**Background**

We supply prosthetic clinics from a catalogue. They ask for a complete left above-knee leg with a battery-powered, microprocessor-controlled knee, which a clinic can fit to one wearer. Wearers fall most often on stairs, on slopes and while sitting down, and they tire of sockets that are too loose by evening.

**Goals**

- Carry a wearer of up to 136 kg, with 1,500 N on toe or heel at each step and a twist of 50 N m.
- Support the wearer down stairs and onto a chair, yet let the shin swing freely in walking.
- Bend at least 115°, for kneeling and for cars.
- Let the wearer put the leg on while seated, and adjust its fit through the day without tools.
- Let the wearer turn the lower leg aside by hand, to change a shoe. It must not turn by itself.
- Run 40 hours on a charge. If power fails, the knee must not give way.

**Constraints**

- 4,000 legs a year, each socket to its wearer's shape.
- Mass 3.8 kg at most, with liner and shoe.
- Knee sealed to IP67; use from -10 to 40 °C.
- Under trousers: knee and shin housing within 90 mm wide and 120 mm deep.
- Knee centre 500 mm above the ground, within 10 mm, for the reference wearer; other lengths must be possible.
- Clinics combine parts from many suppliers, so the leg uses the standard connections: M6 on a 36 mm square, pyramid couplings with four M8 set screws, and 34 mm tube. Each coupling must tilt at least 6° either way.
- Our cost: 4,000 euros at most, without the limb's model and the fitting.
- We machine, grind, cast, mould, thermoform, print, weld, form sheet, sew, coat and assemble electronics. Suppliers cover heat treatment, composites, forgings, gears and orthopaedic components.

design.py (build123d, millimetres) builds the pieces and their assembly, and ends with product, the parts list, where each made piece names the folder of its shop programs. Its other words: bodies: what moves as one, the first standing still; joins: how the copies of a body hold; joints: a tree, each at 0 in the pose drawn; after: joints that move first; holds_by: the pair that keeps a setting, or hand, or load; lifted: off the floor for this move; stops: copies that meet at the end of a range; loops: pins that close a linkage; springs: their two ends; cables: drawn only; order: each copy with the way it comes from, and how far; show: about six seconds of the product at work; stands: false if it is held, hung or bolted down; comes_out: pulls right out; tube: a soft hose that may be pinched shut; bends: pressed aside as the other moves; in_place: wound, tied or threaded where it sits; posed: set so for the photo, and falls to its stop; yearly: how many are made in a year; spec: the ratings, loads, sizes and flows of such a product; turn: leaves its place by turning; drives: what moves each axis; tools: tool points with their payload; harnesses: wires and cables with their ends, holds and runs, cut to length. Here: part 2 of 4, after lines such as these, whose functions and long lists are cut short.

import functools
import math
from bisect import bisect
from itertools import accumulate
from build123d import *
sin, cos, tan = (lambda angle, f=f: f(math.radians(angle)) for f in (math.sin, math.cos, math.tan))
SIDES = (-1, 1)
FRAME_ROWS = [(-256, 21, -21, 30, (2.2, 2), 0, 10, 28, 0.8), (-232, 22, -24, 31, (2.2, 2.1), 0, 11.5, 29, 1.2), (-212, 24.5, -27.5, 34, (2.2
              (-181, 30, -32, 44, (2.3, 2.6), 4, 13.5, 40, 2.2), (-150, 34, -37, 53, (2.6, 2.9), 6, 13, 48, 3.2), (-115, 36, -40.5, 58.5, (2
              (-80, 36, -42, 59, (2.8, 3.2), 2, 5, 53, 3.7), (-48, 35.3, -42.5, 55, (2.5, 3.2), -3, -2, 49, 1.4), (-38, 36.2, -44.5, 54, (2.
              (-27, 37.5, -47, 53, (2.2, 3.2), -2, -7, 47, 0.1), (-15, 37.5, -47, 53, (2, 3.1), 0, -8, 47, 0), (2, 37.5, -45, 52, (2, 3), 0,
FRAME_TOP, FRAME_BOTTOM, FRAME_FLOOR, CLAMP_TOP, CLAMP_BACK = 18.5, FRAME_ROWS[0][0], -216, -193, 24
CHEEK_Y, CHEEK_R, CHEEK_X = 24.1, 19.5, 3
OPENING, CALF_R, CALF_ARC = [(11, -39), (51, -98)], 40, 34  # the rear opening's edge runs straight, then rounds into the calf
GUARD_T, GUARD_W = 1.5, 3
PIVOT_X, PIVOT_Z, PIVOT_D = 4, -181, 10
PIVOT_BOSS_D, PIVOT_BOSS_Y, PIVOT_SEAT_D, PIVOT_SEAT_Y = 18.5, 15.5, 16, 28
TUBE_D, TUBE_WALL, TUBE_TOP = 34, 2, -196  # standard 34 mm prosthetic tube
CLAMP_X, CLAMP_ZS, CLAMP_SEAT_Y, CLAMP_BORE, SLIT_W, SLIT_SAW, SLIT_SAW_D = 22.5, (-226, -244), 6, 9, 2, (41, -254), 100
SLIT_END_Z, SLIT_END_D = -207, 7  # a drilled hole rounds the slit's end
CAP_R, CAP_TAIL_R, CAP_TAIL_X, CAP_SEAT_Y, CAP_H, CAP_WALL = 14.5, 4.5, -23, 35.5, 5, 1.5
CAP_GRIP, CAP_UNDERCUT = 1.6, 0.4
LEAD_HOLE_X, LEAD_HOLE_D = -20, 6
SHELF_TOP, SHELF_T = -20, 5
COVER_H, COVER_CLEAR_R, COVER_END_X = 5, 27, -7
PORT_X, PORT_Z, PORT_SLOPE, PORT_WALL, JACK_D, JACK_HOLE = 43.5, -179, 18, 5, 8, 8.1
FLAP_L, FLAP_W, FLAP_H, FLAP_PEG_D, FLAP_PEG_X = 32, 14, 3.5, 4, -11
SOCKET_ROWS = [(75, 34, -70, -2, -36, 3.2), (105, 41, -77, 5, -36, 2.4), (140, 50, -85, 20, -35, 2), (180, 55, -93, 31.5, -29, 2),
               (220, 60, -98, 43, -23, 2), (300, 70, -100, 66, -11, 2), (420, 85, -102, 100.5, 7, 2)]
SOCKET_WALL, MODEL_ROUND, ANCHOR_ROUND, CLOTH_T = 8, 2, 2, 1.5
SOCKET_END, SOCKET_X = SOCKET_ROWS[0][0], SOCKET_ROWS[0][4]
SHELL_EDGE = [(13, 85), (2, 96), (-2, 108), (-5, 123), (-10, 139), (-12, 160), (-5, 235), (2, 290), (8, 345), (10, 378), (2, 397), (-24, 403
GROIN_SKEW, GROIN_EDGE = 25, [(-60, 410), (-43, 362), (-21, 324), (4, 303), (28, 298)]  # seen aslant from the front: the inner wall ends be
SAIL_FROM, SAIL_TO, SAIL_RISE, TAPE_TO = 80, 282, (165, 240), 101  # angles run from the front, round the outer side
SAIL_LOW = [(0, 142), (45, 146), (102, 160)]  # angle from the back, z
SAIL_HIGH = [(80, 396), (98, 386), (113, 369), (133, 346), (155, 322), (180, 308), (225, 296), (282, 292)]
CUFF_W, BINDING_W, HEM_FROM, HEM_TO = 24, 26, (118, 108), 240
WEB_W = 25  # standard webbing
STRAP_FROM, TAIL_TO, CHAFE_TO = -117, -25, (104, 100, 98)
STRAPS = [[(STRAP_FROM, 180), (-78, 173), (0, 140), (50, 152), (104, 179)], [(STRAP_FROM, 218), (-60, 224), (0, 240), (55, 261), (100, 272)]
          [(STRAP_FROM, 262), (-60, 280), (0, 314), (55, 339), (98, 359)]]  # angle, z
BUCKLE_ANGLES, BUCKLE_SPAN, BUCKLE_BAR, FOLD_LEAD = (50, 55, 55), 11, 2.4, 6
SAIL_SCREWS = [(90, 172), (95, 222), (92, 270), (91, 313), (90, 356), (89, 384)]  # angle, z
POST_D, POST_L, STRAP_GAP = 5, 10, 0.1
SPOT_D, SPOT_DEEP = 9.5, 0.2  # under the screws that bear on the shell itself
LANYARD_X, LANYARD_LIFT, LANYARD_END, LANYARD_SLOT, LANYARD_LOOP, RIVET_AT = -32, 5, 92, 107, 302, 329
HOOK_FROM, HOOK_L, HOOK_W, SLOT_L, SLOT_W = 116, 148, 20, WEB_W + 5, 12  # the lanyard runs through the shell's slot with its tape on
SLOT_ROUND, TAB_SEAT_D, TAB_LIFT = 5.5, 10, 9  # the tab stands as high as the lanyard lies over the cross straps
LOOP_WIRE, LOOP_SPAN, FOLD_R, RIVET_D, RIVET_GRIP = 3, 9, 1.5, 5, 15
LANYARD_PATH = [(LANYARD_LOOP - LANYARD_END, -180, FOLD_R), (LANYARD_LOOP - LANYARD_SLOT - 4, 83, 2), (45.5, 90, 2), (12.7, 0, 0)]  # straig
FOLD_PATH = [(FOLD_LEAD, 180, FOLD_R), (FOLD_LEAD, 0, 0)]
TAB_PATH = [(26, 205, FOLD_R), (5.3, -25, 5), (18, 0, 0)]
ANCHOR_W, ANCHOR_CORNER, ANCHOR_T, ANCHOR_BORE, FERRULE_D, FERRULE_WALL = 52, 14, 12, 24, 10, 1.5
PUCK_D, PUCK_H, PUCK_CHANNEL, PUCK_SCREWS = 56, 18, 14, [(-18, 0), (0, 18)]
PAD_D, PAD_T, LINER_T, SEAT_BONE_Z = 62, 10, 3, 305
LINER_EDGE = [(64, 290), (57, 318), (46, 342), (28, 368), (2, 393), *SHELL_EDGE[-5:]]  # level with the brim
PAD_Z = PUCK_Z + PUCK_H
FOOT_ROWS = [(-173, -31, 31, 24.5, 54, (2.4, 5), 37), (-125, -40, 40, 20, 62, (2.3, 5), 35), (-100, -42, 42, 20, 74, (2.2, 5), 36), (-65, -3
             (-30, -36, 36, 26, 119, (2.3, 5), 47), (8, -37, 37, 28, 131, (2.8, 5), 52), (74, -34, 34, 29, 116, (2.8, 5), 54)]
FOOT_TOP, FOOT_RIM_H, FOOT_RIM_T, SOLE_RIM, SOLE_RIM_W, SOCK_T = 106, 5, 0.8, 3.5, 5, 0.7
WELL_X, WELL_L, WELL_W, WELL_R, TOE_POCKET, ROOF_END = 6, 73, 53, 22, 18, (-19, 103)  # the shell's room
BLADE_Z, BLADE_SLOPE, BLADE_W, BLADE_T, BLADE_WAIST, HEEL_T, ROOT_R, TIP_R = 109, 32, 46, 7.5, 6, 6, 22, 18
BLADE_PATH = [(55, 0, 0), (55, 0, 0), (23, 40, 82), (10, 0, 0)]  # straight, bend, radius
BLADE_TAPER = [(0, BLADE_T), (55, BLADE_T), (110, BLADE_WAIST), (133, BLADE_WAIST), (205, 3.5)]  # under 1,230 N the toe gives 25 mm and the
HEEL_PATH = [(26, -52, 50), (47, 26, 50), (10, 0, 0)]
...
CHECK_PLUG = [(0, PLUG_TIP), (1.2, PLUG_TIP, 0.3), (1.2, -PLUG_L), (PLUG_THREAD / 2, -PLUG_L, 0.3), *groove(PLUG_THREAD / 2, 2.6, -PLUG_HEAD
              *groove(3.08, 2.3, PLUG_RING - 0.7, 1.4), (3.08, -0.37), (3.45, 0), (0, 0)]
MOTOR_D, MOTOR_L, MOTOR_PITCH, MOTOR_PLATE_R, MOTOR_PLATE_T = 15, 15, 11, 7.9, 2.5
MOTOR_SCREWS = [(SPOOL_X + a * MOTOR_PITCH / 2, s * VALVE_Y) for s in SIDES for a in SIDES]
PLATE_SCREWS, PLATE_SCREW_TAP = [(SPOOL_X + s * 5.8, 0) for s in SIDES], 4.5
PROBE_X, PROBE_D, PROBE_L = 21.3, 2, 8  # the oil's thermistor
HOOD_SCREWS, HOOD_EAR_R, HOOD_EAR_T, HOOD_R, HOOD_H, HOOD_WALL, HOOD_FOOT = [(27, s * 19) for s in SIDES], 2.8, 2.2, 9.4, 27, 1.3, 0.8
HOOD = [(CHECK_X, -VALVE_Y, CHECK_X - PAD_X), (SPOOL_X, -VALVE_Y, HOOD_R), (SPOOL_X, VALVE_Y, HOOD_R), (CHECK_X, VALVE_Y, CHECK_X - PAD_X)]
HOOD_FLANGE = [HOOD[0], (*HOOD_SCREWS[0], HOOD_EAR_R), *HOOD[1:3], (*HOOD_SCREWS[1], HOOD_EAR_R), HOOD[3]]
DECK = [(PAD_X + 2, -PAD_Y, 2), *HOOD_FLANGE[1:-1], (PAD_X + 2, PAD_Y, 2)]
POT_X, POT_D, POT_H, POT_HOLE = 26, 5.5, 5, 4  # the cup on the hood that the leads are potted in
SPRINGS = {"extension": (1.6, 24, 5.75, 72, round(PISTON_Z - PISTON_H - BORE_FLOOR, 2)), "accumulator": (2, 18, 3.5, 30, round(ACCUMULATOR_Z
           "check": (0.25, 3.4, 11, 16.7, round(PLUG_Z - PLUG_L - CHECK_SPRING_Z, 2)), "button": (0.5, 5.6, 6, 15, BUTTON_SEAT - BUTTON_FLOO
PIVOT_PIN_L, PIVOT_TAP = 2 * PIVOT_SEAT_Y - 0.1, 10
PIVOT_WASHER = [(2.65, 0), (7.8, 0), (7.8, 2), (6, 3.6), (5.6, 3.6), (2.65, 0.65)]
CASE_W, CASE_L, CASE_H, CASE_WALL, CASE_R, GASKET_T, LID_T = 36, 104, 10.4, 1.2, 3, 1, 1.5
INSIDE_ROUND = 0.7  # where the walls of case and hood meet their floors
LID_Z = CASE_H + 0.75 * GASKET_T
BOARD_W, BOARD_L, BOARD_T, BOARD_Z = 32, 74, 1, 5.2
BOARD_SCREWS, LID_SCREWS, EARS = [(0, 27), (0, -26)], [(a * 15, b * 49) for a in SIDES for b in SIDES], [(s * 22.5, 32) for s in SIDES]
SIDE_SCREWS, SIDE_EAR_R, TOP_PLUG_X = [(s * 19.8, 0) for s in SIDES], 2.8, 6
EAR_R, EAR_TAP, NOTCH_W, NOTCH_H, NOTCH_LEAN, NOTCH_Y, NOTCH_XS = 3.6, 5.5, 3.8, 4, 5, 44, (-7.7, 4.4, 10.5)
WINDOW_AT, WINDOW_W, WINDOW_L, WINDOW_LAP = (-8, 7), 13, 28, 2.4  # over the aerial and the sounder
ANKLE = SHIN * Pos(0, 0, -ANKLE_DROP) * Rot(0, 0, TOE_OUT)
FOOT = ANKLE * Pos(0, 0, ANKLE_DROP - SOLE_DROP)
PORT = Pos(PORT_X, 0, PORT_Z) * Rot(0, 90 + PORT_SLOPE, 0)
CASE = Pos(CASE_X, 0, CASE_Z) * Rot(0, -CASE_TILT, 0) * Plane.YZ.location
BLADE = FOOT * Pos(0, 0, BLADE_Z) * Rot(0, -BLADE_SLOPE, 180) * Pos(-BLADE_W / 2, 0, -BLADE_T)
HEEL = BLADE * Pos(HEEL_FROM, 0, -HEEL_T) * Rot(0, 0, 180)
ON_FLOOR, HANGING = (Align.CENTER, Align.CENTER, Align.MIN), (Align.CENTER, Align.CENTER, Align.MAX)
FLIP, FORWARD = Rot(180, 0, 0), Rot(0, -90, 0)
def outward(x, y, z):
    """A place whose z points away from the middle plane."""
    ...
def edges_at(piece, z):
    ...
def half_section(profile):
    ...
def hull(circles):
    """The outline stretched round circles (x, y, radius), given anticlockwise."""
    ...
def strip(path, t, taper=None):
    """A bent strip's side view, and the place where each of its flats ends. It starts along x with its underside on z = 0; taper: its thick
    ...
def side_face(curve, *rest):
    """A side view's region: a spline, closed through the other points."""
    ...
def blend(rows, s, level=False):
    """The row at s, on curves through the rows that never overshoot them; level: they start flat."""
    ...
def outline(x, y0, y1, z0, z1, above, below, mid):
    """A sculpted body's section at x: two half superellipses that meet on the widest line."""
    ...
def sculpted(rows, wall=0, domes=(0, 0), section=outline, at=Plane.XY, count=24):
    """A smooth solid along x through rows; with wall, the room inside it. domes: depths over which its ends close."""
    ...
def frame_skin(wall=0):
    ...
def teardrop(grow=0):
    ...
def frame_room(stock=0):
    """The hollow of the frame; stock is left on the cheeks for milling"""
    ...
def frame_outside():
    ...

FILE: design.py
def make_frame():
    """The toe's 207 N m stress it to 70 MPa under the knee and at the clamp's lip, and to 90 in the pivot's bores; the damper's full 13 kN to 145 in the axle's.
    It yields at 185."""
    with BuildPart() as frame:
        add(frame_outside())
        add(frame_room(), mode=Mode.SUBTRACT)
        for s in SIDES:
            extrude(outward(0, s * CAP_SEAT_Y, 0) * teardrop(), amount=10, dir=(0, s, 0), mode=Mode.SUBTRACT)
            loft([outward(0, s * CAP_SEAT_Y, 0) * teardrop(CAP_UNDERCUT), outward(0, s * (CAP_SEAT_Y + CAP_GRIP), 0) * teardrop()], mode=Mode.SUBTRACT)
        with BuildSketch(Plane(PORT)):
            SlotOverall(FLAP_L + 1, FLAP_W + 1)
        extrude(amount=10, mode=Mode.SUBTRACT)
        with BuildSketch(Plane.XZ):
            Circle(AXLE_D / 2)
            with Locations((PIVOT_X, PIVOT_Z)):
                Circle(PIVOT_D / 2)
        extrude(amount=50, both=True, mode=Mode.SUBTRACT)
        with Locations(*[outward(PIVOT_X, s * PIVOT_SEAT_Y, PIVOT_Z) for s in SIDES]):
            Cylinder(PIVOT_SEAT_D / 2, 10, align=ON_FLOOR, mode=Mode.SUBTRACT)
        with Locations(outward(0, -CHEEK_Y, 0)):
            Cylinder(AXLE_SEAT / 2, 15, align=ON_FLOOR, mode=Mode.SUBTRACT)
        with Locations(outward(0, -CAP_SEAT_Y, 0)):  # lead-in
            Cone(AXLE_SEAT / 2, AXLE_SEAT / 2 + LEAD_IN, LEAD_IN, align=HANGING, mode=Mode.SUBTRACT)
        with Locations(outward(LEAD_HOLE_X, CHEEK_Y, 0)):
            Cylinder(LEAD_HOLE_D / 2, 15, align=ON_FLOOR, mode=Mode.SUBTRACT)
        with Locations((0, 0, TUBE_TOP)):  # tube clamp, with a shoulder for the tube's end
            Cylinder(TUBE_D / 2 + 0.025, TUBE_TOP - FRAME_BOTTOM + 1, align=HANGING, mode=Mode.SUBTRACT)
        with BuildSketch(Plane.XZ):
            SlotCenterPoint((SLIT_SAW[0], FRAME_BOTTOM), SLIT_SAW, SLIT_SAW_D)
        extrude(amount=SLIT_W / 2, both=True, mode=Mode.SUBTRACT)
        with Locations(Pos(0, 0, SLIT_END_Z) * FORWARD):
            Cylinder(SLIT_END_D / 2, 40, align=HANGING, mode=Mode.SUBTRACT)
        with Locations(*[outward(CLAMP_X, -CLAMP_SEAT_Y, z) for z in CLAMP_ZS]):
            Cylinder(CLAMP_BORE / 2, 20, align=ON_FLOOR, mode=Mode.SUBTRACT)
            Cylinder(5.5 / 2, CLAMP_SEAT_Y, align=HANGING, mode=Mode.SUBTRACT)
            Cylinder(5 / 2, 30, align=HANGING, mode=Mode.SUBTRACT)
        with Locations((*SENSOR_SCREW, SHELF_TOP)):
            Hole(3 / 2, SENSOR_TAP)
        with Locations(*[CASE * Pos(x, y, LID_Z) for x, y in EARS]):
            Hole(3 / 2, EAR_TAP)
        with Locations(PORT):
            Hole(JACK_HOLE / 2, 6)
            with Locations((FLAP_PEG_X, 0)):
                Hole(FLAP_PEG_D / 2, 6)
    return frame.part


def make_pivot_cap():
    """Closes the battery's room in the axle; its tail covers the lead. Its flared foot snaps into the frame and seals there."""
    with BuildPart() as cap:
        loft([teardrop(CAP_UNDERCUT + 0.15), Pos(0, 0, CAP_GRIP) * teardrop(0.15), Pos(0, 0, CAP_H) * teardrop(-0.1)], ruled=True)
        fillet(cap.edges().group_by(Axis.Z)[-1], 2)
        loft([teardrop(-CAP_WALL), Pos(0, 0, CAP_H - CAP_WALL) * teardrop(-CAP_WALL - 0.2)], mode=Mode.SUBTRACT)
        for r in (4, 8, 11.5):  # rings in its face
            revolve(half_section([(r - 0.5, CAP_H), (r, CAP_H - 0.3), (r + 0.5, CAP_H)]), Axis.Z, mode=Mode.SUBTRACT)
    return cap.part


def make_head_cover():
    """The kneeling pad that closes the frame in front of the head."""
    _, half, front, _, (_, n), *_ = FRAME_ROWS[-1]
    rim = lambda z, inset: Face(Plane((0, 0, 0), x_dir=(0, 0, 1), z_dir=(1, 0, 0)) * outline(z, inset - half, half - inset, front + inset - 1, 20, 2, n, 0))
    with BuildPart() as cover:
        loft([rim(0, 0), rim(COVER_H / 2, 1), rim(COVER_H, 4)])
        Cone(COVER_CLEAR_R, COVER_CLEAR_R + 0.5, COVER_H, align=ON_FLOOR, mode=Mode.SUBTRACT)
        split(bisect_by=Plane((COVER_END_X, 0, 0), z_dir=(-1, 0, -0.6)))
    return cover.part


def guard_plane():
    (x0, z0), (x1, z1) = OPENING
    return Plane((x0, 0, z0), x_dir=(x1 - x0, 0, z1 - z0), z_dir=(z0 - z1, 0, x1 - x0))


def make_edge_guard():
    """A rubber strip on each straight run of the rear opening's rim."""
    plane, run = guard_plane(), math.dist(*OPENING)
    cut = plane * Pos(run / 2, -30) * Face.make_rect(run, 60)
    rim = plane.to_local_coords((cut & frame_skin()).faces()[0] - frame_skin(GUARD_W))
    with BuildPart() as guard:
        extrude(rim.faces()[0], amount=GUARD_T, dir=(0, 0, 1))
    return guard.part


def make_port_flap():
    with BuildPart() as flap:
        with BuildSketch():
            SlotOverall(FLAP_L, FLAP_W)
        extrude(amount=FLAP_H, taper=4)
        fillet(flap.edges().group_by(Axis.Z)[-1], 1)
        Cone(5, 4.9, 1.6, align=ON_FLOOR, mode=Mode.SUBTRACT)  # seals round the socket's flange
        with Locations((FLAP_PEG_X, 0)):
            add(turned([(0, -7.2), (1.5, -7.2), (FLAP_PEG_D / 2 + 0.35, -5.5), (FLAP_PEG_D / 2, -5), (FLAP_PEG_D / 2 + 0.1, 0), (0, 0)]))  # barbed peg
    return flap.part


def make_flexion_stop():
    """A polyurethane pad in the shelf's rebate. The head's two horns squeeze it by a fifth before they land on the frame"""
    with BuildPart() as stop:
        with BuildSketch():
            RectangleRounded(STOP_W, STOP_L, 1)
        extrude(amount=STOP_T, taper=2)
    return stop.part


# ---------------------------------------------------------------- knee joint
def turned(profile):
    with BuildPart() as piece:
        revolve(half_section(profile), Axis.Z)
    return piece.part


def head_outline():
    """The head from the side: the barrel, the dome's platform, and the crank with its horn."""
    with BuildSketch() as side:
        add([hull(HEAD_BODY), hull(HEAD_ARM)])
        fillet(side.vertices().filter_by(lambda v: v.X > 0).sort_by(Axis.Y)[0], HEAD_FILLET)
        split(bisect_by=Plane.XZ.offset(-HEAD_TOP))
    return Plane.XZ * side.face()


def fork_path():
    return Edge.make_circle(FORK_FLOOR + FORK_CUTTER_D / 2, start_angle=FORK_FROM, end_angle=FORK_TO)


def make_knee_head():
    """One piece with its pyramid."""
    with BuildPart() as head:
        revolve(half_section([(0, HEAD_TOP), (PLINTH_R, HEAD_TOP), *crown(PLINTH_R, HEAD_TOP)]), Axis.Z)
        add(Pos(0, 0, HEAD_TOP) * flanks(), mode=Mode.SUBTRACT)
        extrude(head_outline(), amount=HEAD_Y, both=True)
        with Locations(Plane.XZ):
            Cylinder(HUB_D / 2, 2 * HUB_Y)
            Hole(AXLE_D / 2 + 0.5)
            with Locations(CRANK):
                Hole(CRANK_D / 2)
        with BuildSketch(Plane.XZ):  # the fork, for the rod's eye and its lock nut
            SlotArc(fork_path(), FORK_CUTTER_D)
        extrude(amount=FORK_W / 2, both=True, mode=Mode.SUBTRACT)
        with Locations(*[outward(0, s * BEARING_Y, 0) for s in SIDES]):
            Cylinder(BEARING_D / 2, HUB_Y - BEARING_Y, align=ON_FLOOR, mode=Mode.SUBTRACT)
        with Locations(*[outward(0, s * HUB_Y, 0) for s in SIDES]):
            Cone(BEARING_D / 2, BEARING_D / 2 + LEAD_IN, LEAD_IN, align=HANGING, mode=Mode.SUBTRACT)
    return head.part


def shield_body(wall=0):
    """With wall, the room inside the shield; z points forward."""
    return extrude(FORWARD.inverse() * (Plane.XZ * hull([(x, z, r - wall) for x, z, r in SHIELD])), amount=HEAD_Y, both=True, mode=Mode.PRIVATE)


def make_head_shield():
    """Rounds the head's front, which shows when the knee is bent, and closes the gap to the kneeling pad."""
    with BuildPart() as shield:
        add(shield_body())
        with BuildSketch(Plane.XY.offset(1)):
            with Locations((HEAD_TOP, 0)):
                Rectangle(60, 2 * SHIELD_Y, align=(Align.MAX, Align.CENTER))
        extrude(amount=30, taper=1, mode=Mode.INTERSECT)
        fillet(shield.edges().filter_by(lambda e: abs(e.center().Y) > 1 and e.center().Z > 1.5 and e.center().X < HEAD_TOP - 0.5), SHIELD_ROUND)
        with BuildSketch():  # pockets between the ribs that are glued to the head
            with GridLocations(0, 11.5, 1, 3):
                Rectangle(60, 9.5)
        add(extrude(amount=30, taper=1, mode=Mode.PRIVATE) & shield_body(SHIELD_WALL), mode=Mode.SUBTRACT)
        extrude(FORWARD.inverse() * head_outline(), amount=HEAD_Y, both=True, mode=Mode.SUBTRACT)
    return shield.part


def make_thrust_washer():
    """Its pilot is pressed into the mouth of the bearing's seat, and its chamfer leads the head in between the cheeks"""
    return turned(THRUST_WASHER)


def make_axle():
    """Hollow: the cell lies in it."""
    return turned(AXLE)


def make_cell_pad():
    """Holds the cell on its shoulder, well inside the axle"""
    return make_disc(CELL_BORE - 1, CELL_PAD_T)


def make_crank_pin():
    """The rod's eye runs on its middle; its thick end is pressed into the head."""
    return turned(CRANK_SHAFT)


def make_pivot_pin():
    with BuildPart() as pin:
        Cylinder(PIVOT_D / 2 - 0.01, PIVOT_PIN_L)
        chamfer(pin.edges().filter_by(GeomType.CIRCLE), 0.6)
        with Locations(*[(0, 0, s * PIVOT_PIN_L / 2) for s in SIDES]):
            Hole(5 / 2, PIVOT_TAP)
    return pin.part


def make_pivot_washer():
    return turned(PIVOT_WASHER)


# ---------------------------------------------------------------- damper
def collar_outline():
    with BuildSketch() as collar:
        with BuildLine():
            nose = CenterArc((0, 0), PAD_Y, 90, 180)
            Polyline(nose @ 1, (PAD_X, -PAD_Y), (PAD_X, PAD_Y), nose @ 0)
        make_face()
    return collar.face()


def base_outline():
    with BuildSketch() as flange:
        RectangleRounded(*(2 * (v + BASE_CORNER) for v in BASE_SCREWS[-1]), BASE_CORNER)
    return flange.face()


def make_cylinder():
    """Twin-tube body: the working bore above the bulkhead, the accumulator below it. All of the damper's push and pull passes through its waist."""
    with BuildPart() as body:
        extrude(base_outline(), amount=GAUGE_Z)
        extrude(Pos(0, 0, GAUGE_Z) * collar_outline(), amount=BODY_TOP)
        revolve(half_section(CYLINDER), Axis.Z, mode=Mode.INTERSECT)
        with Locations(*BASE_SCREWS):
            Hole(4 / 2, GAUGE_Z)
        with Locations(Plane.YZ.offset(PAD_X)):
            with Locations(*PORTS):
                Hole(PORT_D / 2, 12)
            with Locations(*BLOCK_SCREWS):
                Hole(3 / 2, BLOCK_SCREW_TAP)
        Hole(RELIEF_THREAD / 2)
    return body.part


def make_sleeve():
    """The piston runs in it; the gap round it leads the upper chamber's oil down to the extension valve."""
    with BuildPart() as sleeve:
        revolve(half_section(SLEEVE), Axis.Z)
        with Locations(*[Pos(0, 0, SLEEVE_TOP) * Rot(0, 0, angle) for angle in (0, 90)]):
            Box(2 * BODY_R, SLEEVE_PORT_W, SLEEVE_PORT_H, align=HANGING, mode=Mode.SUBTRACT)
    return sleeve.part


def make_gland():
    with BuildPart() as gland:
        revolve(half_section(GLAND), Axis.Z)
        with Locations(*[(s * (GLAND_FLATS / 2 + 5), 0, BODY_TOP + 1) for s in SIDES]):
            Box(10, 30, 10, align=ON_FLOOR, mode=Mode.SUBTRACT)
        revolve(half_section(groove(COLLAR_R, COLLAR_R + BUMPER_GROOVE_W, SLEEVE_TOP, BUMPER_GROOVE_H)), Axis.Z, mode=Mode.SUBTRACT)
    return gland.part


def make_seal_retainer():
    """The wiper snaps into its groove, behind a lip."""
    with BuildPart() as retainer:
        revolve(half_section(RETAINER), Axis.Z)
        with BuildSketch(Plane.XY.offset(GLAND_TOP)):
            for s in SIDES:
                SlotCenterPoint((s * BODY_R, 0), (s * SPANNER_R, 0), KEY_SLOT_W)
        extrude(amount=-KEY_SLOT_H, mode=Mode.SUBTRACT)
    return retainer.part


def make_damper_base():
    """A pilot centres it in the cylinder; each of its four screws is tightened to 5 kN and takes 2.1 of the extension stop's pull."""
    with BuildPart() as base:
        with BuildSketch(Plane.XZ):
            with BuildLine():
                eye = CenterArc((0, 0), EYE_R, 180, 180)
                Polyline(eye @ 1, (EYE_R, BASE_Z), (-EYE_R, BASE_Z), eye @ 0)
            make_face()
            Circle(PIVOT_D / 2 + 1, mode=Mode.SUBTRACT)
        extrude(amount=EYE_Y, both=True)
        with BuildSketch():
            RectangleRounded(2 * EYE_R, 2 * EYE_Y, EYE_CORNER)
        extrude(amount=BASE_TOP, both=True, mode=Mode.INTERSECT)
        extrude(Pos(0, 0, BASE_Z) * base_outline(), amount=BASE_TOP)
        fillet(base.faces().filter_by(Plane.XY).sort_by(Axis.Z)[0].inner_wires()[0].edges(), EYE_ROOT)
        revolve(half_section(BASE), Axis.Z, mode=Mode.INTERSECT)
        with Locations(*BASE_SCREWS):
            Hole(4.2 / 2)
        Cylinder(1, BODY_FOOT, align=ON_FLOOR, mode=Mode.SUBTRACT)  # vents the spring's room
    return base.part


def make_piston():
    return turned(PISTON)


def make_piston_rod():
    """Its collar is the extension stop: the toe's 206 N m pulls it on the gland with 8.5 kN, or 90 MPa.
    The eye seats on its tip, and a lock nut preloads the thread to 15 kN. The neck behind the nut bears 147 MPa, of a yield of 850."""
    return turned(ROD)


def make_accumulator_piston():
    """Its thread takes the gauge that holds it off the bulkhead while the damper is filled."""
    with BuildPart() as piston:
        revolve(half_section(ACCUMULATOR), Axis.Z)
        revolve(half_section(groove(ACCUMULATOR_BOSS_R, SPRING_SEAT_R, 0, ACCUMULATOR_SEAT)), Axis.Z, mode=Mode.SUBTRACT)
        Hole(4 / 2, ACCUMULATOR_TAP)
    return piston.part


def rod_eye_outline():
    """A ring on a slim shank, which clears the tilted receiver's skirt when the knee is fully bent."""
    with BuildSketch() as side:
        Circle(ROD_EYE_R)
        Rectangle(ROD_EYE_SHANK, ROD_EYE_L, align=(Align.CENTER, Align.MAX))
        fillet(side.vertices().group_by(Axis.Y)[1], ROD_EYE_BLEND)
        fillet(side.vertices().group_by(Axis.Y)[0], 1)
    return Plane.XZ * side.face()


def make_rod_eye():
    with BuildPart() as eye:
        extrude(rod_eye_outline(), amount=ROD_EYE_W / 2, both=True)
        with Locations(Plane.XZ):
            Hole(CRANK_D / 2 + 1)
        with Locations((0, 0, -ROD_EYE_L)):
            Hole(ROD_THREAD / 2, ROD_EYE_TAP)
            Hole(ROD_THREAD / 2 - 0.5, ROD_EYE_HOLE)
    return eye.part


def make_extension_bumper():
    """Lies in the gland's groove and is squeezed by 0.6 before the rod's collar lands; the oil inside it leaves by its gap."""
    with BuildPart() as bumper:
        revolve(half_section([(COLLAR_R, 0), (BUMPER_D / 2, 0), (BUMPER_D / 2 - 0.1, BUMPER_T), (COLLAR_R + 0.1, BUMPER_T)]), Axis.Z)
        Box(BUMPER_D, BUMPER_GAP, 3 * BUMPER_T, align=(Align.MAX, Align.CENTER, Align.CENTER), mode=Mode.SUBTRACT)
    return bumper.part


def make_valve_block():
    with BuildPart() as block:
        with BuildSketch(Plane.XY.offset(BLOCK_FOOT)) as plan:
            with Locations((PAD_X, 0)):
                Rectangle(FLANGE_X - PAD_X, 2 * PAD_Y, align=(Align.MIN, Align.CENTER))
                Rectangle(BLOCK_X - PAD_X, 2 * BLOCK_Y, align=(Align.MIN, Align.CENTER))
            fillet(plan.vertices().filter_by(lambda v: abs(v.Y) < PAD_Y - 1), BLOCK_ROUND)
        extrude(amount=DECK_Z - BLOCK_FOOT)
        extrude(Pos(0, 0, DECK_Z) * hull(DECK), amount=BLOCK_TOP - DECK_Z)  # the hood seals on this deck
        with Locations(Plane.YZ.offset(FLANGE_X)):
            with Locations(*BLOCK_SCREWS):
                Cylinder(BLOCK_SCREW_SEAT / 2, BLOCK_ROUND, align=ON_FLOOR, mode=Mode.SUBTRACT)
        with Locations(Plane.YZ.offset(PAD_X)):
            with Locations(*PORTS):
                Hole(PORT_D / 2, SPOOL_X - PAD_X)
                Hole(PORT_RING_D / 2, PORT_RING_DEEP)
            with Locations(*PORTS[:2]):  # balancing pockets behind the spools
                Hole(PORT_D / 2, POCKET_X - PAD_X)
            with Locations(*BLOCK_SCREWS):
                Hole(3.4 / 2)
        with Locations(*[(SPOOL_X, s * VALVE_Y, BLOCK_TOP) for s in SIDES]):
            CounterBoreHole(SPOOL_D / 2, SPOOL_HEAD_D / 2, BLOCK_TOP - SPOOL_Z, BLOCK_TOP - SPOOL_FLOOR)
        with Locations(*[(CHECK_X, s * VALVE_Y, BLOCK_TOP) for s in SIDES]):
            CounterSinkHole(PLUG_D / 2, PLUG_D / 2 + PLUG_SINK, PLUG_HEAD + 0.4, 90)
            Hole(PLUG_THREAD / 2, PLUG_L + 1)
            Hole(CHECK_D / 2, BLOCK_TOP - CHECK_FLOOR)
        with Locations(*[(SPOOL_X, s * VALVE_Y, SPOOL_Z) for s in SIDES]):
            CounterSinkHole(SPOOL_D / 2, SPOOL_D / 2 + LEAD_IN, 1, 90)
        with Locations(*[outward(*pin) for pin in STOP_PINS]):
            Cylinder(STOP_PIN_D / 2, PAD_Y, align=ON_FLOOR, mode=Mode.SUBTRACT)
            with Locations((0, 0, STOP_PIN_L)):  # spot face
                Cylinder(STOP_PIN_SEAT / 2, PAD_Y, align=ON_FLOOR, mode=Mode.SUBTRACT)
        with Locations(*[(x, y, BLOCK_TOP) for x, y in PLATE_SCREWS]):
            Hole(2 / 2, PLATE_SCREW_TAP)
        with Locations((PROBE_X, 0, BLOCK_TOP)):
            Hole(PROBE_D / 2 + 0.05, PROBE_L)
        with Locations(*[(CHECK_X, s * VALVE_Y, CHECK_FLOOR) for s in SIDES]):  # the ball's seat
            CounterSinkHole(SEAT_D / 2, CHECK_D / 2, CHECK_FLOOR - RETURN_Z, 118)
        with Locations(*[(x, y, BLOCK_TOP) for x, y in HOOD_SCREWS]):
            Hole(2.5 / 2, BLOCK_TOP - DECK_Z)
    return block.part


def balance_holes():
    return [outward(0, SPOOL_D / 2, z - SPOOL_Z) for z in (FLEXION_Z, EXTENSION_Z)]


def metering_notches(z):
    """The middles of the floors of a port's two notches; x points out of the spool."""
    return [Rot(0, 0, TAPER_ANGLE + turn) * Pos(TAPER_FLOOR, 0, z - SPOOL_Z) for turn in (0, 180)]

def make_valve_spool():
    """A slot faces the port when open and has left it at 65 degrees; from there a sawn notch meters the oil, and runs out at 96.
    A cross hole feeds the pocket behind, where a second slot and notch do the same, so the pressures on its two sides cancel."""
    with BuildPart() as spool:
        revolve(half_section(SPOOL), Axis.Z)
        for s in SIDES:
            with BuildSketch(Plane.YZ.offset(s * METER_X)):
                with Locations((0, METER_TOP - 15)):
                    SlotOverall(30, METER_W, rotation=90)
            extrude(amount=s * SPOOL_D, mode=Mode.SUBTRACT)
        with Locations(*metering_notches(FLEXION_Z), *metering_notches(EXTENSION_Z)):
            Box(2, SPOOL_D, TAPER_W, align=(Align.MIN, Align.CENTER, Align.CENTER), mode=Mode.SUBTRACT)
        with Locations(*balance_holes()):
            Hole(BALANCE_D / 2)
        with BuildSketch():  # two flats meet the stop pin, where the encoder finds its zero
            Circle(SPOOL_HEAD_D)
            add(hull(SPOOL_FLATS), mode=Mode.SUBTRACT)
        extrude(amount=5, mode=Mode.SUBTRACT)
        with Locations((0, 0, TANG_FLOOR)):
            Box(10, TANG_W + TANG_PLAY, 5, align=ON_FLOOR, mode=Mode.SUBTRACT)
    return spool.part


def make_check_plug():
    """Screws into the hole that the damper is filled through, down to its cone; its stem limits the ball's lift."""
    with BuildPart() as plug:
        revolve(half_section(CHECK_PLUG), Axis.Z)
        with BuildSketch():
            RegularPolygon(PLUG_KEY / 2, 6, major_radius=False)
        extrude(amount=-PLUG_KEY, mode=Mode.SUBTRACT)
        Hole(PLUG_KEY / 2, PLUG_KEY + 1)
    return plug.part


def make_motor_plate():
    with BuildPart() as plate:
        extrude(hull([(SPOOL_X, s * VALVE_Y, MOTOR_PLATE_R) for s in SIDES]), amount=MOTOR_PLATE_T)
        with Locations(*[(SPOOL_X, s * VALVE_Y) for s in SIDES]):
            Hole(5 / 2)
        with Locations(*PLATE_SCREWS):
            Hole(2.1 / 2)
        with Locations(*[Pos(x, y) * FLIP for x, y in MOTOR_SCREWS]):
            CounterSinkHole(2.2 / 2, 4.6 / 2, counter_sink_angle=90)
    return plate.part


def hood_outside():
    with BuildPart() as outside:
        extrude(hull(HOOD), amount=HOOD_H, taper=1)
        fillet(outside.edges().group_by(Axis.Z)[-1], INSIDE_ROUND + HOOD_WALL)
        extrude(hull(HOOD_FLANGE), amount=HOOD_EAR_T)
        with Locations((POT_X, 0, HOOD_H)):
            Cone(POT_D / 2 + HOOD_WALL, POT_D / 2 + 1.1, POT_H, align=ON_FLOOR)
            Cone(POT_HOLE / 2, POT_D / 2, POT_H, align=ON_FLOOR, mode=Mode.SUBTRACT)
    return outside.part


def make_motor_hood():
    """Shuts motors, spools and thermistor in. Its two feet land on the block when its rim has squeezed the gasket by a fifth."""
    with BuildPart() as hood:
        add(hood_outside())
        extrude(hull([(x, y, r - HOOD_WALL) for x, y, r in HOOD]), amount=HOOD_H - HOOD_WALL, taper=1, mode=Mode.SUBTRACT)
        fillet(edges_at(hood, HOOD_H - HOOD_WALL), INSIDE_ROUND)
        with Locations((POT_X, 0, HOOD_H)):
            Hole(POT_HOLE / 2, HOOD_WALL)
        with Locations(*HOOD_SCREWS):
            Cylinder(HOOD_EAR_R - 0.3, HOOD_FOOT, align=HANGING)
            Hole(2.7 / 2)
    return hood.part


def make_hood_gasket():
    """The motor plate locates it."""
    with BuildPart() as gasket:
        with BuildSketch():
            add(hull(HOOD))
            add(hull([*((SPOOL_X, s * VALVE_Y, MOTOR_PLATE_R + 0.1) for s in SIDES), (PROBE_X, 0, PROBE_D / 2 + 0.5)]), mode=Mode.SUBTRACT)
        extrude(amount=GASKET_T)
    return gasket.part


def make_spring(name):
    wire, outside, _, _, fitted = SPRINGS[name]
    return make_washer(outside - 2 * wire, outside, fitted)


# ---------------------------------------------------------------- electronics
def case_outside():
    with BuildPart() as outside:
        with BuildSketch(Plane.XY.offset(CASE_H)):
            RectangleRounded(CASE_W, CASE_L, CASE_R)
        with BuildSketch():
            RectangleRounded(CASE_W - 0.4, CASE_L - 0.4, CASE_R - 0.2)
        loft()
        fillet(outside.edges().group_by(Axis.Z)[0], INSIDE_ROUND + CASE_WALL)
    return outside.part


def case_notches():
    """The leads are potted in them."""
    spots = [*((x, -CASE_L / 2) for x in NOTCH_XS), *((s * CASE_W / 2, NOTCH_Y) for s in SIDES)]
    with BuildPart() as notches:
        with BuildSketch(*[Plane(Pos(x, y, CASE_H) * FLIP) for x, y in spots]):
            Rectangle(NOTCH_W, NOTCH_W)
        extrude(amount=NOTCH_H, taper=NOTCH_LEAN)
    return notches.part


def make_case():
    with BuildPart() as case:
        add(case_outside())
        with BuildSketch(Plane.XY.offset(CASE_H)):
            RectangleRounded(CASE_W - 2 * CASE_WALL, CASE_L - 2 * CASE_WALL, CASE_R - CASE_WALL)
        with BuildSketch(Plane.XY.offset(CASE_WALL)):
            RectangleRounded(CASE_W - 2 * CASE_WALL - 0.4, CASE_L - 2 * CASE_WALL - 0.4, CASE_R - CASE_WALL - 0.2)
        loft(mode=Mode.SUBTRACT)
        fillet(edges_at(case, CASE_WALL), INSIDE_ROUND)
        for spots, foot, top, boss, hole, deep in ((LID_SCREWS, 1, CASE_H, (2.4, 2.25), 0.9, 8), (SIDE_SCREWS, 2.9, CASE_H, (2.4, 2.55), 0.9, 6.5), (BOARD_SCREWS, 1, BOARD_Z, (2.9, 2.8), 1.52, 3.9)):
            with Locations(*[(x, y, top) for x, y in spots]):
                Cone(*boss, top - foot, align=HANGING)
                Cone(hole - deep / 80, hole, deep, align=HANGING, mode=Mode.SUBTRACT)
        add(case_notches(), mode=Mode.SUBTRACT)
    return case.part


def make_case_gasket():
    with BuildPart() as gasket:
        with BuildSketch():
            RectangleRounded(CASE_W, CASE_L, CASE_R)
            SlotCenterPoint((0, 0), SIDE_SCREWS[1], 2 * SIDE_EAR_R)
            RectangleRounded(CASE_W - 6, CASE_L - 12, CASE_R, mode=Mode.SUBTRACT)
            with Locations(*LID_SCREWS, *SIDE_SCREWS):
                Circle(2.4 / 2, mode=Mode.SUBTRACT)
        extrude(amount=GASKET_T)
    return gasket.part


def make_case_lid():
    with BuildPart() as lid:
        with BuildSketch():
            RectangleRounded(CASE_W, CASE_L, CASE_R)
            SlotCenterPoint((0, EARS[1][1]), EARS[1], 2 * EAR_R)
            SlotCenterPoint((0, 0), SIDE_SCREWS[1], 2 * SIDE_EAR_R)
            with Locations(*LID_SCREWS, *SIDE_SCREWS):
                Circle(2.4 / 2, mode=Mode.SUBTRACT)
            with Locations(*EARS):
                Circle(3.4 / 2, mode=Mode.SUBTRACT)
            with Locations(WINDOW_AT):
                RectangleRounded(WINDOW_W, WINDOW_L, 2, mode=Mode.SUBTRACT)
        extrude(amount=LID_T)
    return lid.part


def make_lid_membrane():
    """Keeps water out of the lid's window, and lets radio and sound through."""
    with BuildPart() as membrane:
        with BuildSketch():
            RectangleRounded(WINDOW_W + 2 * WINDOW_LAP, WINDOW_L + 2 * WINDOW_LAP, 3)
        extrude(amount=0.3)
    return membrane.part


def make_board():
    with BuildPart() as board:
        with BuildSketch():
            RectangleRounded(BOARD_W, BOARD_L, 1)
            with Locations(*BOARD_SCREWS):
                Circle(2.4 / 2, mode=Mode.SUBTRACT)
        extrude(amount=BOARD_T)
    return board.part


# ---------------------------------------------------------------- pyramids, receivers and rotation adapter
def flank():
    """What is milled from one side of a pyramid, seen along that side; its root is round."""
    foot = dome(PYRAMID_R)
    with BuildSketch() as side:
        Polygon((PYRAMID_NECK, foot), (14, foot), (14, foot + 13), (PYRAMID_NECK + 13 * tan(FLANK), foot + 13), align=None)
        fillet(side.vertices().sort_by(Axis.X)[0], FLANK_ROOT)
    return side.face()


def flanks():
    with BuildPart() as cut:
        for k in range(4):
            extrude(Plane.XZ.rotated((0, 0, 90 * k)) * flank(), amount=12, both=True)
    return cut.part


def screw_seats():
    """Where the four alignment screws bear on the flanks; z points out along each screw."""
    half = PYRAMID_NECK + (SCREW_Z - dome(PYRAMID_R)) * tan(FLANK)
    return [Rot(0, 0, 90 * k) * Pos(half, 0, SCREW_Z) * Rot(0, 90 + FLANK, 0) for k in range(4)]


def receiver(profile):
    with BuildPart() as body:
        revolve(half_section(profile), Axis.Z)
        with BuildSketch():
            RectangleRounded(CAVITY_W, CAVITY_W, CAVITY_R)
        extrude(amount=CAVITY_TOP, mode=Mode.SUBTRACT)
        with Locations(*screw_seats()):
            Cylinder(8 / 2, 20, align=ON_FLOOR, mode=Mode.SUBTRACT)
    return body.part


def make_pyramid():
    """The foot's pyramid. Two bolts from below set it square, and take 7 kN of the toe's moment."""
    with BuildPart() as pyramid:
        revolve(half_section(PYRAMID), Axis.Z)
        add(flanks(), mode=Mode.SUBTRACT)
        with Locations(*[(x, y, -PLINTH_H) for x, y in PLINTH_BOLTS]):
            Hole(8 / 2, PLINTH_TAP)
    return pyramid.part


def make_ankle_receiver():
    return receiver(ANKLE_RECEIVER)


def make_socket_receiver():
    with BuildPart() as body:
        add(receiver(SOCKET_RECEIVER))
        with BuildSketch():
            RectangleRounded(PLATE_W, PLATE_W, PLATE_R)
        extrude(amount=CAVITY_TOP, mode=Mode.INTERSECT)
        with Locations(*[Pos(x, y, FLANGE_Z) * FLIP for x, y in FOUR_HOLES]):
            Cylinder(SINK_D / 2 + 0.25, FLANGE_Z, align=ON_FLOOR, mode=Mode.SUBTRACT)
            CounterSinkHole(6.6 / 2, SINK_D / 2, counter_sink_angle=90)
    return body.part


def tooth_plan():
    """The lock's tooth and its notch, from above: the spring wedges one into the other."""
    half = lambda r: (TOOTH_W - TOOTH_PLAY) / 2 - (r - TOOTH_FROM + 1) * tan(TOOTH_TAPER)
    return Face(Wire.make_polygon([(-r, s * half(r)) for r, s in ((HOLLOW_R, 1), (BUTTON_FLOOR, 1), (BUTTON_FLOOR, -1), (HOLLOW_R, -1))]))


def make_rotator_receiver():
    with BuildPart() as body:
        add(receiver(ROTATOR_RECEIVER))
        extrude(Pos(0, 0, RIM_TOP) * tooth_plan(), amount=TOOTH_H + 0.1, both=True, mode=Mode.SUBTRACT)
    return body.part


def rotator_outline():
    with BuildSketch() as plan:
        Circle(ROTATOR_R)
        RectangleRounded(-NOSE_X, NOSE_W, 2, align=(Align.MAX, Align.CENTER))
        fillet(plan.vertices().filter_by(lambda v: abs(math.hypot(v.X, v.Y) - ROTATOR_R) < 0.01 and v.X < 0), 5.5)
    return plan.face()


def make_rotator_housing():
    with BuildPart() as housing:
        revolve(half_section(ROTATOR_HOUSING), Axis.Z)
        extrude(rotator_outline(), amount=50, mode=Mode.INTERSECT)
        levels = housing.faces().filter_by(Plane.XY).filter_by(lambda face: face.bounding_box().min.X < NOSE_X + 0.1).sort_by(Axis.Z)
        fillet(levels[-1].outer_wire().edges(), ROTATOR_ROUND)
        chamfer(housing.faces().sort_by(Axis.Z)[0].outer_wire().edges(), ROTATOR_ROUND / 2)
        add(Pos(0, 0, ROTATOR_H) * flanks(), mode=Mode.SUBTRACT)
        with BuildSketch(Plane.XY.offset(RING_THREAD_TOP)):  # guides the plunger's head
            RectangleRounded(CHANNEL_END, TOOTH_W, CHANNEL_R, align=(Align.MAX, Align.CENTER))
        extrude(amount=RIM_TOP + TOOTH_H + 0.1 - RING_THREAD_TOP, mode=Mode.SUBTRACT)
        with Locations(Pos(NOSE_X, 0, RIM_TOP) * FORWARD):
            CounterBoreHole(PLUNGER_D / 2, BUTTON_D / 2 + 0.1, -NOSE_X - BUTTON_FLOOR, -NOSE_X - TOOTH_TO)
    return housing.part


def make_ring_nut():
    with BuildPart() as nut:
        revolve(half_section(RING_NUT), Axis.Z)
        with Locations((0, 0, RING_Z)):
            Box(60, KEY_SLOT_W, KEY_SLOT_H, align=ON_FLOOR, mode=Mode.SUBTRACT)
    return nut.part


def make_plunger():
    """Half of its head slides in the housing, and half is the tooth in the rim's notch, where 50 N m presses with 200 MPa. Pushed in, it lets the rim pass."""
    with BuildPart() as plunger:
        revolve(half_section(PLUNGER), Axis.Z)
        Box(2 * TOOTH_H, TOOTH_W - TOOTH_PLAY, PLUNGER_END, align=ON_FLOOR, mode=Mode.INTERSECT)
        with BuildSketch(Plane(FORWARD.inverse()).offset(0.1)):
            Rectangle(TOOTH_TO + 1, 2 * TOOTH_W, align=(Align.MAX, Align.CENTER))
            add(tooth_plan(), mode=Mode.SUBTRACT)
            with Locations((-TOOTH_TO, 0)):  # the stem's flat, under which the rim turns
                Rectangle(STEM_FLAT, 2 * TOOTH_W, align=(Align.MAX, Align.CENTER))
        extrude(amount=-2 * TOOTH_H, mode=Mode.SUBTRACT)
    return plunger.part


def make_button():
    return turned(BUTTON)


def make_spacer():
    with BuildPart() as spacer:
        with BuildSketch():
            RectangleRounded(PLATE_W, PLATE_W, PLATE_R)
            Circle(SPACER_BORE / 2, mode=Mode.SUBTRACT)
            with Locations(*FOUR_HOLES):
                Circle(6.6 / 2, mode=Mode.SUBTRACT)
        extrude(amount=SPACER_T)
    return spacer.part


def make_offset_plate():
    """Sets the socket one hole pitch ahead of the knee: the middle screws serve both four-hole faces."""
    with BuildPart() as plate:
        with BuildSketch():
            with Locations((SOCKET_X / 2, 0)):
                RectangleRounded(PLATE_W - SOCKET_X, PLATE_W, PLATE_R)
        extrude(amount=PLATE_T)
        chamfer(plate.edges().filter_by(Plane.XY), 0.5)
        with Locations(*FOUR_HOLES[2:]):
            Hole(6 / 2)
        with Locations(*FOUR_HOLES[:2]):
            Hole(6.6 / 2)
        with Locations(*[Pos(SOCKET_X + x, y) * FLIP for x, y in FOUR_HOLES[:2]]):
            CounterSinkHole(6.6 / 2, SINK_D / 2, counter_sink_angle=90)
    return plate.part


# ---------------------------------------------------------------- socket
def socket_point(angle, z):
    half, front, back, mid, n = blend(SOCKET_ROWS, z)
    r = (abs(cos(angle)) ** n + abs(sin(angle)) ** n) ** (-1 / n)
    return Vector(mid - r * cos(angle) * (mid - front if cos(angle) > 0 else back - mid), -r * sin(angle) * half, z)


def on_socket(angle, z, lift=0):
    """The tangent plane, lifted off the shell's outside; its y runs toward the brim."""
    across, up = socket_point(angle + 0.5, z) - socket_point(angle - 0.5, z), socket_point(angle, z + 0.5) - socket_point(angle, z - 0.5)
    return Plane(socket_point(angle, z), x_dir=across, z_dir=across.cross(up)).offset(lift)


def socket_body(stations):
    """A solid through (z, wall) stations, each that far inside the shell's outside."""
    def inside(angle, z, wall):
        normal = on_socket(angle, z).z_dir
        level = Vector(normal.X, normal.Y, 0)
        return socket_point(angle, z) - level * (wall / level.dot(level))
    return Solid.make_loft([Wire([Edge.make_spline([inside(180 + 10 * k, z, wall) for k in range(36)], periodic=True, parameters=list(range(37)))]) for z, wall in stations])


def cloth(start, end, low, high, lift):
    """A band of cloth on the socket between two angles; low, high and lift go by the angle."""
    count = round(abs(end - start) / 7)
    angles = [start + (end - start) * k / count for k in range(count + 1)]
    ends = lambda a: [on_socket(a, edge(a), lift(a)).origin for edge in (low, high)]
    sections = []
    for a in angles:
        p, q = ends(a)
        thick = (sum(ends(a + 1), Vector()) - sum(ends(a - 1), Vector())).cross(q - p).normalized() * CLOTH_T
        sections.append((p, q, q + thick, p + thick))
    return sections


def faces_of(sections):
    return [Face(Wire.make_polygon(points)) for points in sections]


def strapped(angle, z):
    return any(abs(blend(rows, angle)[0] - z) < WEB_W / 2 for rows in STRAPS)


def screw_places(lift=0, over_chafes=0):
    return [on_socket(angle, z, lift + over_chafes * strapped(angle, z)).location for angle, z in SAIL_SCREWS]


def spot_faces():
    return [on_socket(angle, z, -SPOT_DEEP).location for angle, z in SAIL_SCREWS if not strapped(angle, z)]


def groin_cut():
    return Rot(0, 0, 90 - GROIN_SKEW) * side_face(GROIN_EDGE, (100, GROIN_EDGE[-1][1]), (100, 440), (GROIN_EDGE[0][0], 440))


def lanyard_plane():
    """The flat of the outer side that the lanyard lies on, over the cross straps; x toward the brim, from the knee axis."""
    (z0, half0, *_), (z1, half1, *_) = SOCKET_ROWS[2], SOCKET_ROWS[-1]
    slope = (half1 - half0) / (z1 - z0)
    return Plane((LANYARD_X, slope * z0 - half0, 0), x_dir=(0, -slope, 1), z_dir=(0, -1, -slope)).offset(LANYARD_LIFT)


def socket_form(wall=0):
    """The shell's outside before it is trimmed; with its wall, the model of the limb."""
    with BuildPart() as form:
        add(socket_body([(z, wall) for z in range(SOCKET_END, SOCKET_ROWS[-1][0] + 20, 10)]))
        split(bisect_by=Plane.XY.offset(SOCKET_END + wall))
        fillet(form.edges().group_by(Axis.Z)[0], MODEL_ROUND + SOCKET_WALL - wall)
    return form.part


def make_socket_shell():
    with BuildPart() as shell:
        add(socket_form())
        add(socket_form(SOCKET_WALL), mode=Mode.SUBTRACT)
        extrude(side_face(SHELL_EDGE, (-130, 340), (-130, 440), (130, 440), (130, 112)), amount=100, both=True, mode=Mode.SUBTRACT)
        extrude(groin_cut(), amount=130, both=True, mode=Mode.SUBTRACT)
        with Locations((SOCKET_X, 0, SOCKET_END)):
            with GridLocations(FOUR_HOLE, FOUR_HOLE, 2, 2):
                Hole(FERRULE_D / 2 + 0.1, SOCKET_WALL + 1)
        with Locations(*screw_places()):
            Hole(POST_D / 2 + 0.15, SOCKET_WALL + 3)
        with Locations(*spot_faces()):
            Cylinder(SPOT_D / 2, 1, align=ON_FLOOR, mode=Mode.SUBTRACT)
        with Locations(lanyard_plane()):
            with Locations((RIVET_AT, 0)):
                CounterBoreHole(RIVET_D / 2 + 0.1, TAB_SEAT_D / 2 + 0.1, TAB_LIFT, 20)
            with Locations((RIVET_AT, 0, 2 * CLOTH_T - RIVET_GRIP)):
                Cylinder(TAB_SEAT_D / 2 + 0.1, 8, align=HANGING, mode=Mode.SUBTRACT)
        with BuildSketch(lanyard_plane()):
            with Locations((LANYARD_SLOT, 0)):
                RectangleRounded(SLOT_W, SLOT_L, SLOT_ROUND)
        extrude(amount=-30, mode=Mode.SUBTRACT)
    return shell.part


def sail_low(angle):
    return blend(SAIL_LOW, abs(angle - 180), level=True)[0]


def sail_high(angle):
    return blend(SAIL_HIGH, angle)[0]


def eased(value, start, end):
    """From 0 at start to 1 at end, and level at both."""
    return sin(90 * min(max((value - start) / (end - start), 0), 1)) ** 2


def sail_band(name):
    start, end, low, high, ply = {"sail": (SAIL_FROM, SAIL_TO, sail_low, sail_high, 0), "tape": (SAIL_FROM, TAPE_TO, sail_low, sail_high, -1),
                                  "cuff": (HEM_FROM[0], HEM_TO, sail_low, lambda a: sail_low(a) + CUFF_W, 1), "binding": (HEM_FROM[1], HEM_TO, lambda a: sail_high(a) - BINDING_W, sail_high, 1)}[name]
    return cloth(start, end, low, high, lambda a: ply * CLOTH_T + STRAP_GAP - (SOCKET_WALL + CLOTH_T + STRAP_GAP) * eased(a, *SAIL_RISE[::-1]))


def make_sail(name="sail"):
    """Its outer edge, doubled by the tape, is screwed inside the shell. Its inner edge slides on the shell's outside, where the straps draw it tight."""
    with BuildPart() as sail:
        loft(faces_of(sail_band(name)))
        with Locations(*screw_places()):
            Hole(POST_D / 2 + 0.15, SOCKET_WALL + 5)
    return sail.part


def make_sail_hem(name):
    with BuildPart() as hem:
        loft(faces_of(sail_band(name)))
    return hem.part


def strap_plane(k, angle, lift=lambda a: STRAP_GAP):
    """On the line of cross strap k, with x toward its buckle."""
    on = lambda a: on_socket(a, blend(STRAPS[k], a)[0])
    here, run = on(angle), on(angle + 0.5).origin - on(angle - 0.5).origin
    across = here.z_dir.cross(run)
    along = across.cross(here.z_dir) + here.z_dir * (lift(angle + 0.5) - lift(angle - 0.5))
    return Plane(here.offset(lift(angle)).origin, x_dir=along * math.copysign(1, BUCKLE_ANGLES[k] - angle), z_dir=along.cross(across))


def fold_angle(k, side):
    """Where the strap (-1) or the chafe (1) leaves the shell for its bar of the buckle."""
    middle = BUCKLE_ANGLES[k]
    return middle + 10 * side * (BUCKLE_SPAN / 2 + FOLD_LEAD - BUCKLE_BAR / 2) / (strap_plane(k, middle + 10 * side).origin - strap_plane(k, middle).origin).length


def ply(k, start, end, lift):
    count = round(abs(end - start) / 5.5)
    return [strap_plane(k, start + (end - start) * n / count, lift) for n in range(count + 1)]


def webbing(planes, t=CLOTH_T):
    return Solid.make_loft([plane * Wire.make_polygon([(0, s * WEB_W / 2, z) for s, z in ((-1, 0), (1, 0), (1, t), (-1, t))]) for plane in planes])


def folded(under, over):
    with BuildPart() as band:
        extrude(under[-1] * strip(FOLD_PATH, CLOTH_T)[0], amount=WEB_W / 2, both=True)
        add([webbing(under), webbing(over)])
    return band.part


def strap_plies(k):
    return (ply(k, STRAP_FROM, fold_angle(k, -1), lambda a: STRAP_GAP + CLOTH_T * eased(a, TAIL_TO, SAIL_TO - 355)),
            ply(k, TAIL_TO, fold_angle(k, -1), lambda a: STRAP_GAP + CLOTH_T + 2 * FOLD_R))


def make_strap(k):
    """Sewn to the sail's free edge; it runs round the front, through its buckle and back onto itself."""
    return folded(*strap_plies(k))


def make_strap_hooks(k):
    """The mated hook and loop tapes that keep a strap as it is set."""
    return webbing(ply(k, TAIL_TO + 5, fold_angle(k, -1) - 12, lambda a: STRAP_GAP + CLOTH_T), 2 * FOLD_R)


def make_chafe(k):
    """Holds a buckle on the shell; the screw goes through both plies."""
    end = fold_angle(k, 1)
    with BuildPart() as chafe:
        add(folded(ply(k, CHAFE_TO[k], end, lambda a: STRAP_GAP), ply(k, CHAFE_TO[k], end, lambda a: 2 * STRAP_GAP + CLOTH_T + (2 * FOLD_R - STRAP_GAP) * eased(a, 88, end + 0.5))))
        with Locations(*screw_places()):
            Hole(4.4 / 2, 5)
    return chafe.part


def buckle_place(k):
    a, b = (Plane(strap_plane(k, fold_angle(k, s)).location * Pos(FOLD_LEAD, 0, CLOTH_T + FOLD_R)) for s in SIDES)
    return Plane((a.origin + b.origin) / 2, x_dir=b.origin - a.origin, z_dir=(b.origin - a.origin).cross(a.y_dir - b.y_dir)).location


def make_buckle():
    with BuildPart() as buckle:
        with BuildSketch(Plane.XZ):
            SlotCenterToCenter(BUCKLE_SPAN, 5)
        extrude(amount=WEB_W / 2 + 4, both=True)
        fillet(buckle.edges().filter_by(Plane.XZ), 1)
        Box(30, WEB_W + 2, 20, mode=Mode.SUBTRACT)
        with Locations(*[Pos(s * BUCKLE_SPAN / 2, 0) * Rot(90, 0, 0) for s in SIDES]):
            Cylinder(BUCKLE_BAR / 2, WEB_W + 4)
    return buckle.part


def make_patch(length, width, t):
    with BuildPart() as patch:
        Box(length, width, t, align=(Align.MIN, Align.CENTER, Align.MIN))
    return patch.part


def make_lanyard():
    """From the liner's end out through the shell, through the loop and back onto itself by hook and loop."""
    with BuildPart() as lanyard:
        extrude(strip(LANYARD_PATH, CLOTH_T)[0], amount=WEB_W / 2, both=True)
    return lanyard.part


def make_lanyard_tab():
    with BuildPart() as tab:
        extrude(strip(TAB_PATH, CLOTH_T)[0], amount=WEB_W / 2, both=True)
        with Locations((LANYARD_LOOP + LOOP_SPAN + TAB_PATH[0][0] - RIVET_AT, 0)):
            Hole(RIVET_D / 2 + 0.1)
    return tab.part


def make_lanyard_loop():
    with BuildPart() as loop:
        with BuildSketch() as ring:
            RectangleRounded(LOOP_SPAN, WEB_W + 7, 3)
        path = ring.wire()
        loop.pending_faces.clear()
        sweep(Face(Wire.make_circle(LOOP_WIRE / 2, Plane(path @ 0, z_dir=path % 0))), path)
    return loop.part


def make_ferrule():
    """Carries a plate screw's force through the shell's floor."""
    return make_washer(FERRULE_D - 2 * FERRULE_WALL, FERRULE_D, SOCKET_WALL)


def make_anchor_plate():
    """The edge that bears on the shell's floor is round."""
    with BuildPart() as plate:
        with BuildSketch():
            RectangleRounded(ANCHOR_W, ANCHOR_W, ANCHOR_CORNER)
        extrude(amount=ANCHOR_T)
        fillet(plate.edges().group_by(Axis.Z)[0], ANCHOR_ROUND)
        Hole(ANCHOR_BORE / 2)
        with Locations(*FOUR_HOLES):
            Hole(6 / 2)
        with Locations(*PUCK_SCREWS):
            Hole(4 / 2)
    return plate.part


def make_lanyard_puck():
    with BuildPart() as puck:
        Cylinder(PUCK_D / 2, PUCK_H, align=ON_FLOOR)
        with BuildSketch():
            with Locations((LANYARD_X - SOCKET_X, 3 - PUCK_D / 2)):
                RectangleRounded(WEB_W + 6, PUCK_D, 3)
        extrude(amount=PUCK_CHANNEL, mode=Mode.SUBTRACT)
        with BuildSketch():
            with Locations((LANYARD_X - SOCKET_X, 0)):
                SlotOverall(WEB_W + 6, 6)
        extrude(amount=PUCK_H, mode=Mode.SUBTRACT)
        with Locations(*[(x, y, PUCK_H) for x, y in PUCK_SCREWS]):
            CounterSinkHole(4.5 / 2, 9 / 2, counter_sink_angle=90)
    return puck.part


def make_end_pad():
    with BuildPart() as pad:
        with BuildSketch():
            Circle(PAD_D / 2)
            with Locations((LANYARD_X - SOCKET_X, 0)):
                SlotOverall(WEB_W + 8, PAD_T, mode=Mode.SUBTRACT)
        extrude(amount=PAD_T)
    return pad.part


def make_liner():
    end = PAD_Z + PAD_T
    wall = lambda z: SOCKET_WALL + 2 * CLOTH_T + 0.5 + 8 * math.exp((end - z) / 14)
    heights = range(end, SOCKET_ROWS[-1][0], 16)
    with BuildPart() as liner:
        add(socket_body([(z, wall(z)) for z in heights]))
        add(socket_body([(z + 10, wall(z) + LINER_T) for z in heights]), mode=Mode.SUBTRACT)
        extrude(side_face(LINER_EDGE, (-130, 340), (-130, 440), (130, 440), (130, LINER_EDGE[0][1])), amount=100, both=True, mode=Mode.SUBTRACT)
        extrude(Pos(0, 0, 6) * groin_cut(), amount=130, both=True, mode=Mode.SUBTRACT)
    return liner.part


# ---------------------------------------------------------------- tube, foot and shoe
def make_tube():
    return turned(TUBE)


def blade_seat():
    """The forefoot spring's upper face, as the ankle block has it."""
    return ANKLE.inverse() * BLADE * Pos(0, 0, BLADE_T)


def make_ankle_block():
    with BuildPart() as block:
        revolve(half_section(ANKLE_BLOCK), Axis.Z)
        with BuildSketch(Plane(blade_seat() * Rot(90, 0, 0))):
            with BuildLine():
                run_out = CenterArc((SEAT_END, SEAT_RUN_OUT), SEAT_RUN_OUT, -90, 10)
                Polyline(run_out @ 1, (70, -50), (-20, -50), (-20, 0), run_out @ 0)
            make_face()
        extrude(amount=BLOCK_R + 1, both=True, mode=Mode.SUBTRACT)
        with Locations(*[(x, y, -PLINTH_H - PLINTH_WEB) for x, y in PLINTH_BOLTS]):
            Cylinder(PLINTH_BORE / 2, BLOCK_H, align=HANGING, mode=Mode.SUBTRACT)
            Hole(8.4 / 2)
        with Locations(*[blade_seat() * Pos(x, y) for x, y in BLADE_BOLTS]):
            Hole(8 / 2, BLOCK_TAP)
    return block.part


def tip_corners(radius):
    """What rounds the end of a spring leaf that ends at x = 0."""
    with BuildSketch() as scrap:
        Rectangle(radius, BLADE_W + 2, align=(Align.MAX, Align.CENTER))
        RectangleRounded(3 * radius, BLADE_W, radius, align=(Align.MAX, Align.CENTER), mode=Mode.SUBTRACT)
    return scrap.sketch


def make_forefoot_spring():
    side, ends = strip(BLADE_PATH, BLADE_T, BLADE_TAPER)
    with BuildPart() as blade:
        extrude(side, amount=BLADE_W / 2, both=True)
        for place, radius in ((Rot(0, 0, 180), ROOT_R), (ends[-1], TIP_R)):
            extrude(place * tip_corners(radius), amount=BLADE_T + 1, both=True, mode=Mode.SUBTRACT)
        with BuildSketch():  # the split toe rolls with the ground
            with Locations((TOE_SLIT_FROM + 80, 0)):
                SlotOverall(160, TOE_SLIT_W)
        extrude(amount=60, mode=Mode.SUBTRACT)
        with Locations(*BLADE_BOLTS):
            Hole(8.5 / 2)
        with Locations(*HEEL_BOLTS):
            Hole(6.6 / 2)
    return blade.part


def make_heel_spring():
    side, ends = strip(HEEL_PATH, HEEL_T)
    with BuildPart() as heel:
        extrude(side, amount=BLADE_W / 2, both=True)
        for place, radius in ((Rot(0, 0, 180), HEEL_T), (ends[-1], TIP_R)):
            extrude(place * tip_corners(radius), amount=HEEL_T + 1, both=True, mode=Mode.SUBTRACT)
        with Locations(*[(HEEL_FROM - x, y) for x, y in HEEL_BOLTS]):
            Hole(6.6 / 2, HEEL_T)
    return heel.part


def make_heel_wedge():
    """Leads the heel's load straight to the ankle block, past the heel bolts."""
    on_heel = BLADE.inverse() * HEEL * strip(HEEL_PATH, HEEL_T)[1][1]
    low = [(on_heel * Pos(x, 0, HEEL_T)).position for x in WEDGE_ON_HEEL]
    with BuildPart() as wedge:
        with BuildSketch() as side:
            Polygon(*[(p.X, p.Z) for p in low], *[(x, 0) for x in WEDGE_ON_BLADE[::-1]], align=None)
            fillet(side.vertices(), 2)
        extrude(amount=WEDGE_T)
    return wedge.part


@functools.cache
def foot_skin(wall=0):
    return sculpted(FOOT_ROWS, wall, domes=(26, 36), count=30)


def leaf_tips():
    return [FOOT.inverse() * leaf * strip(path, t)[1][-1] for leaf, path, t in ((BLADE, BLADE_PATH, BLADE_T), (HEEL, HEEL_PATH, HEEL_T))]

def room_side(inset):
    """The side view of the shell's room; its second and third corners are the floor's."""
    (toe, heel), gap = leaf_tips(), SOCK_T + 0.05 - inset
    at = lambda tip, x, z: (tip * Pos(x, 0, z)).position
    toe_top, heel_top = BLADE_TAPER[-1][1] + gap, HEEL_T + gap
    return [at(toe, 5, -gap), at(toe, -17, -gap), at(heel, -12, -gap), at(heel, 5, -gap), at(heel, 5, heel_top), at(heel, -14, heel_top), at(heel, -48, heel_top + 11),
            Vector(ROOF_END[0], 0, ROOF_END[1] - inset), at(toe, -TOE_POCKET, toe_top + 1.2), at(toe, 5, toe_top - 0.2)]


def foot_well(inset=0):
    _, front, back, *_ = room_side(inset)
    with BuildPart() as well:
        with BuildSketch(Plane.XY.offset(FOOT_TOP + 1)):
            with Locations((WELL_X, 0)):
                RectangleRounded(WELL_L - 2 * inset, WELL_W - 2 * inset, WELL_R - inset)
        extrude(amount=-FOOT_TOP, taper=1)
        split(bisect_by=Plane(front, z_dir=(back - front).cross(Vector(0, 1, 0))))
    return well.part


def room_plan(gap):
    front, back = (tip.position.X + s * gap for s, tip in zip(SIDES, leaf_tips()))
    with BuildSketch() as plan:
        with Locations(((front + back) / 2, 0)):
            RectangleRounded(back - front, BLADE_W + 2 * gap, TIP_R + gap)
    return plan.face()
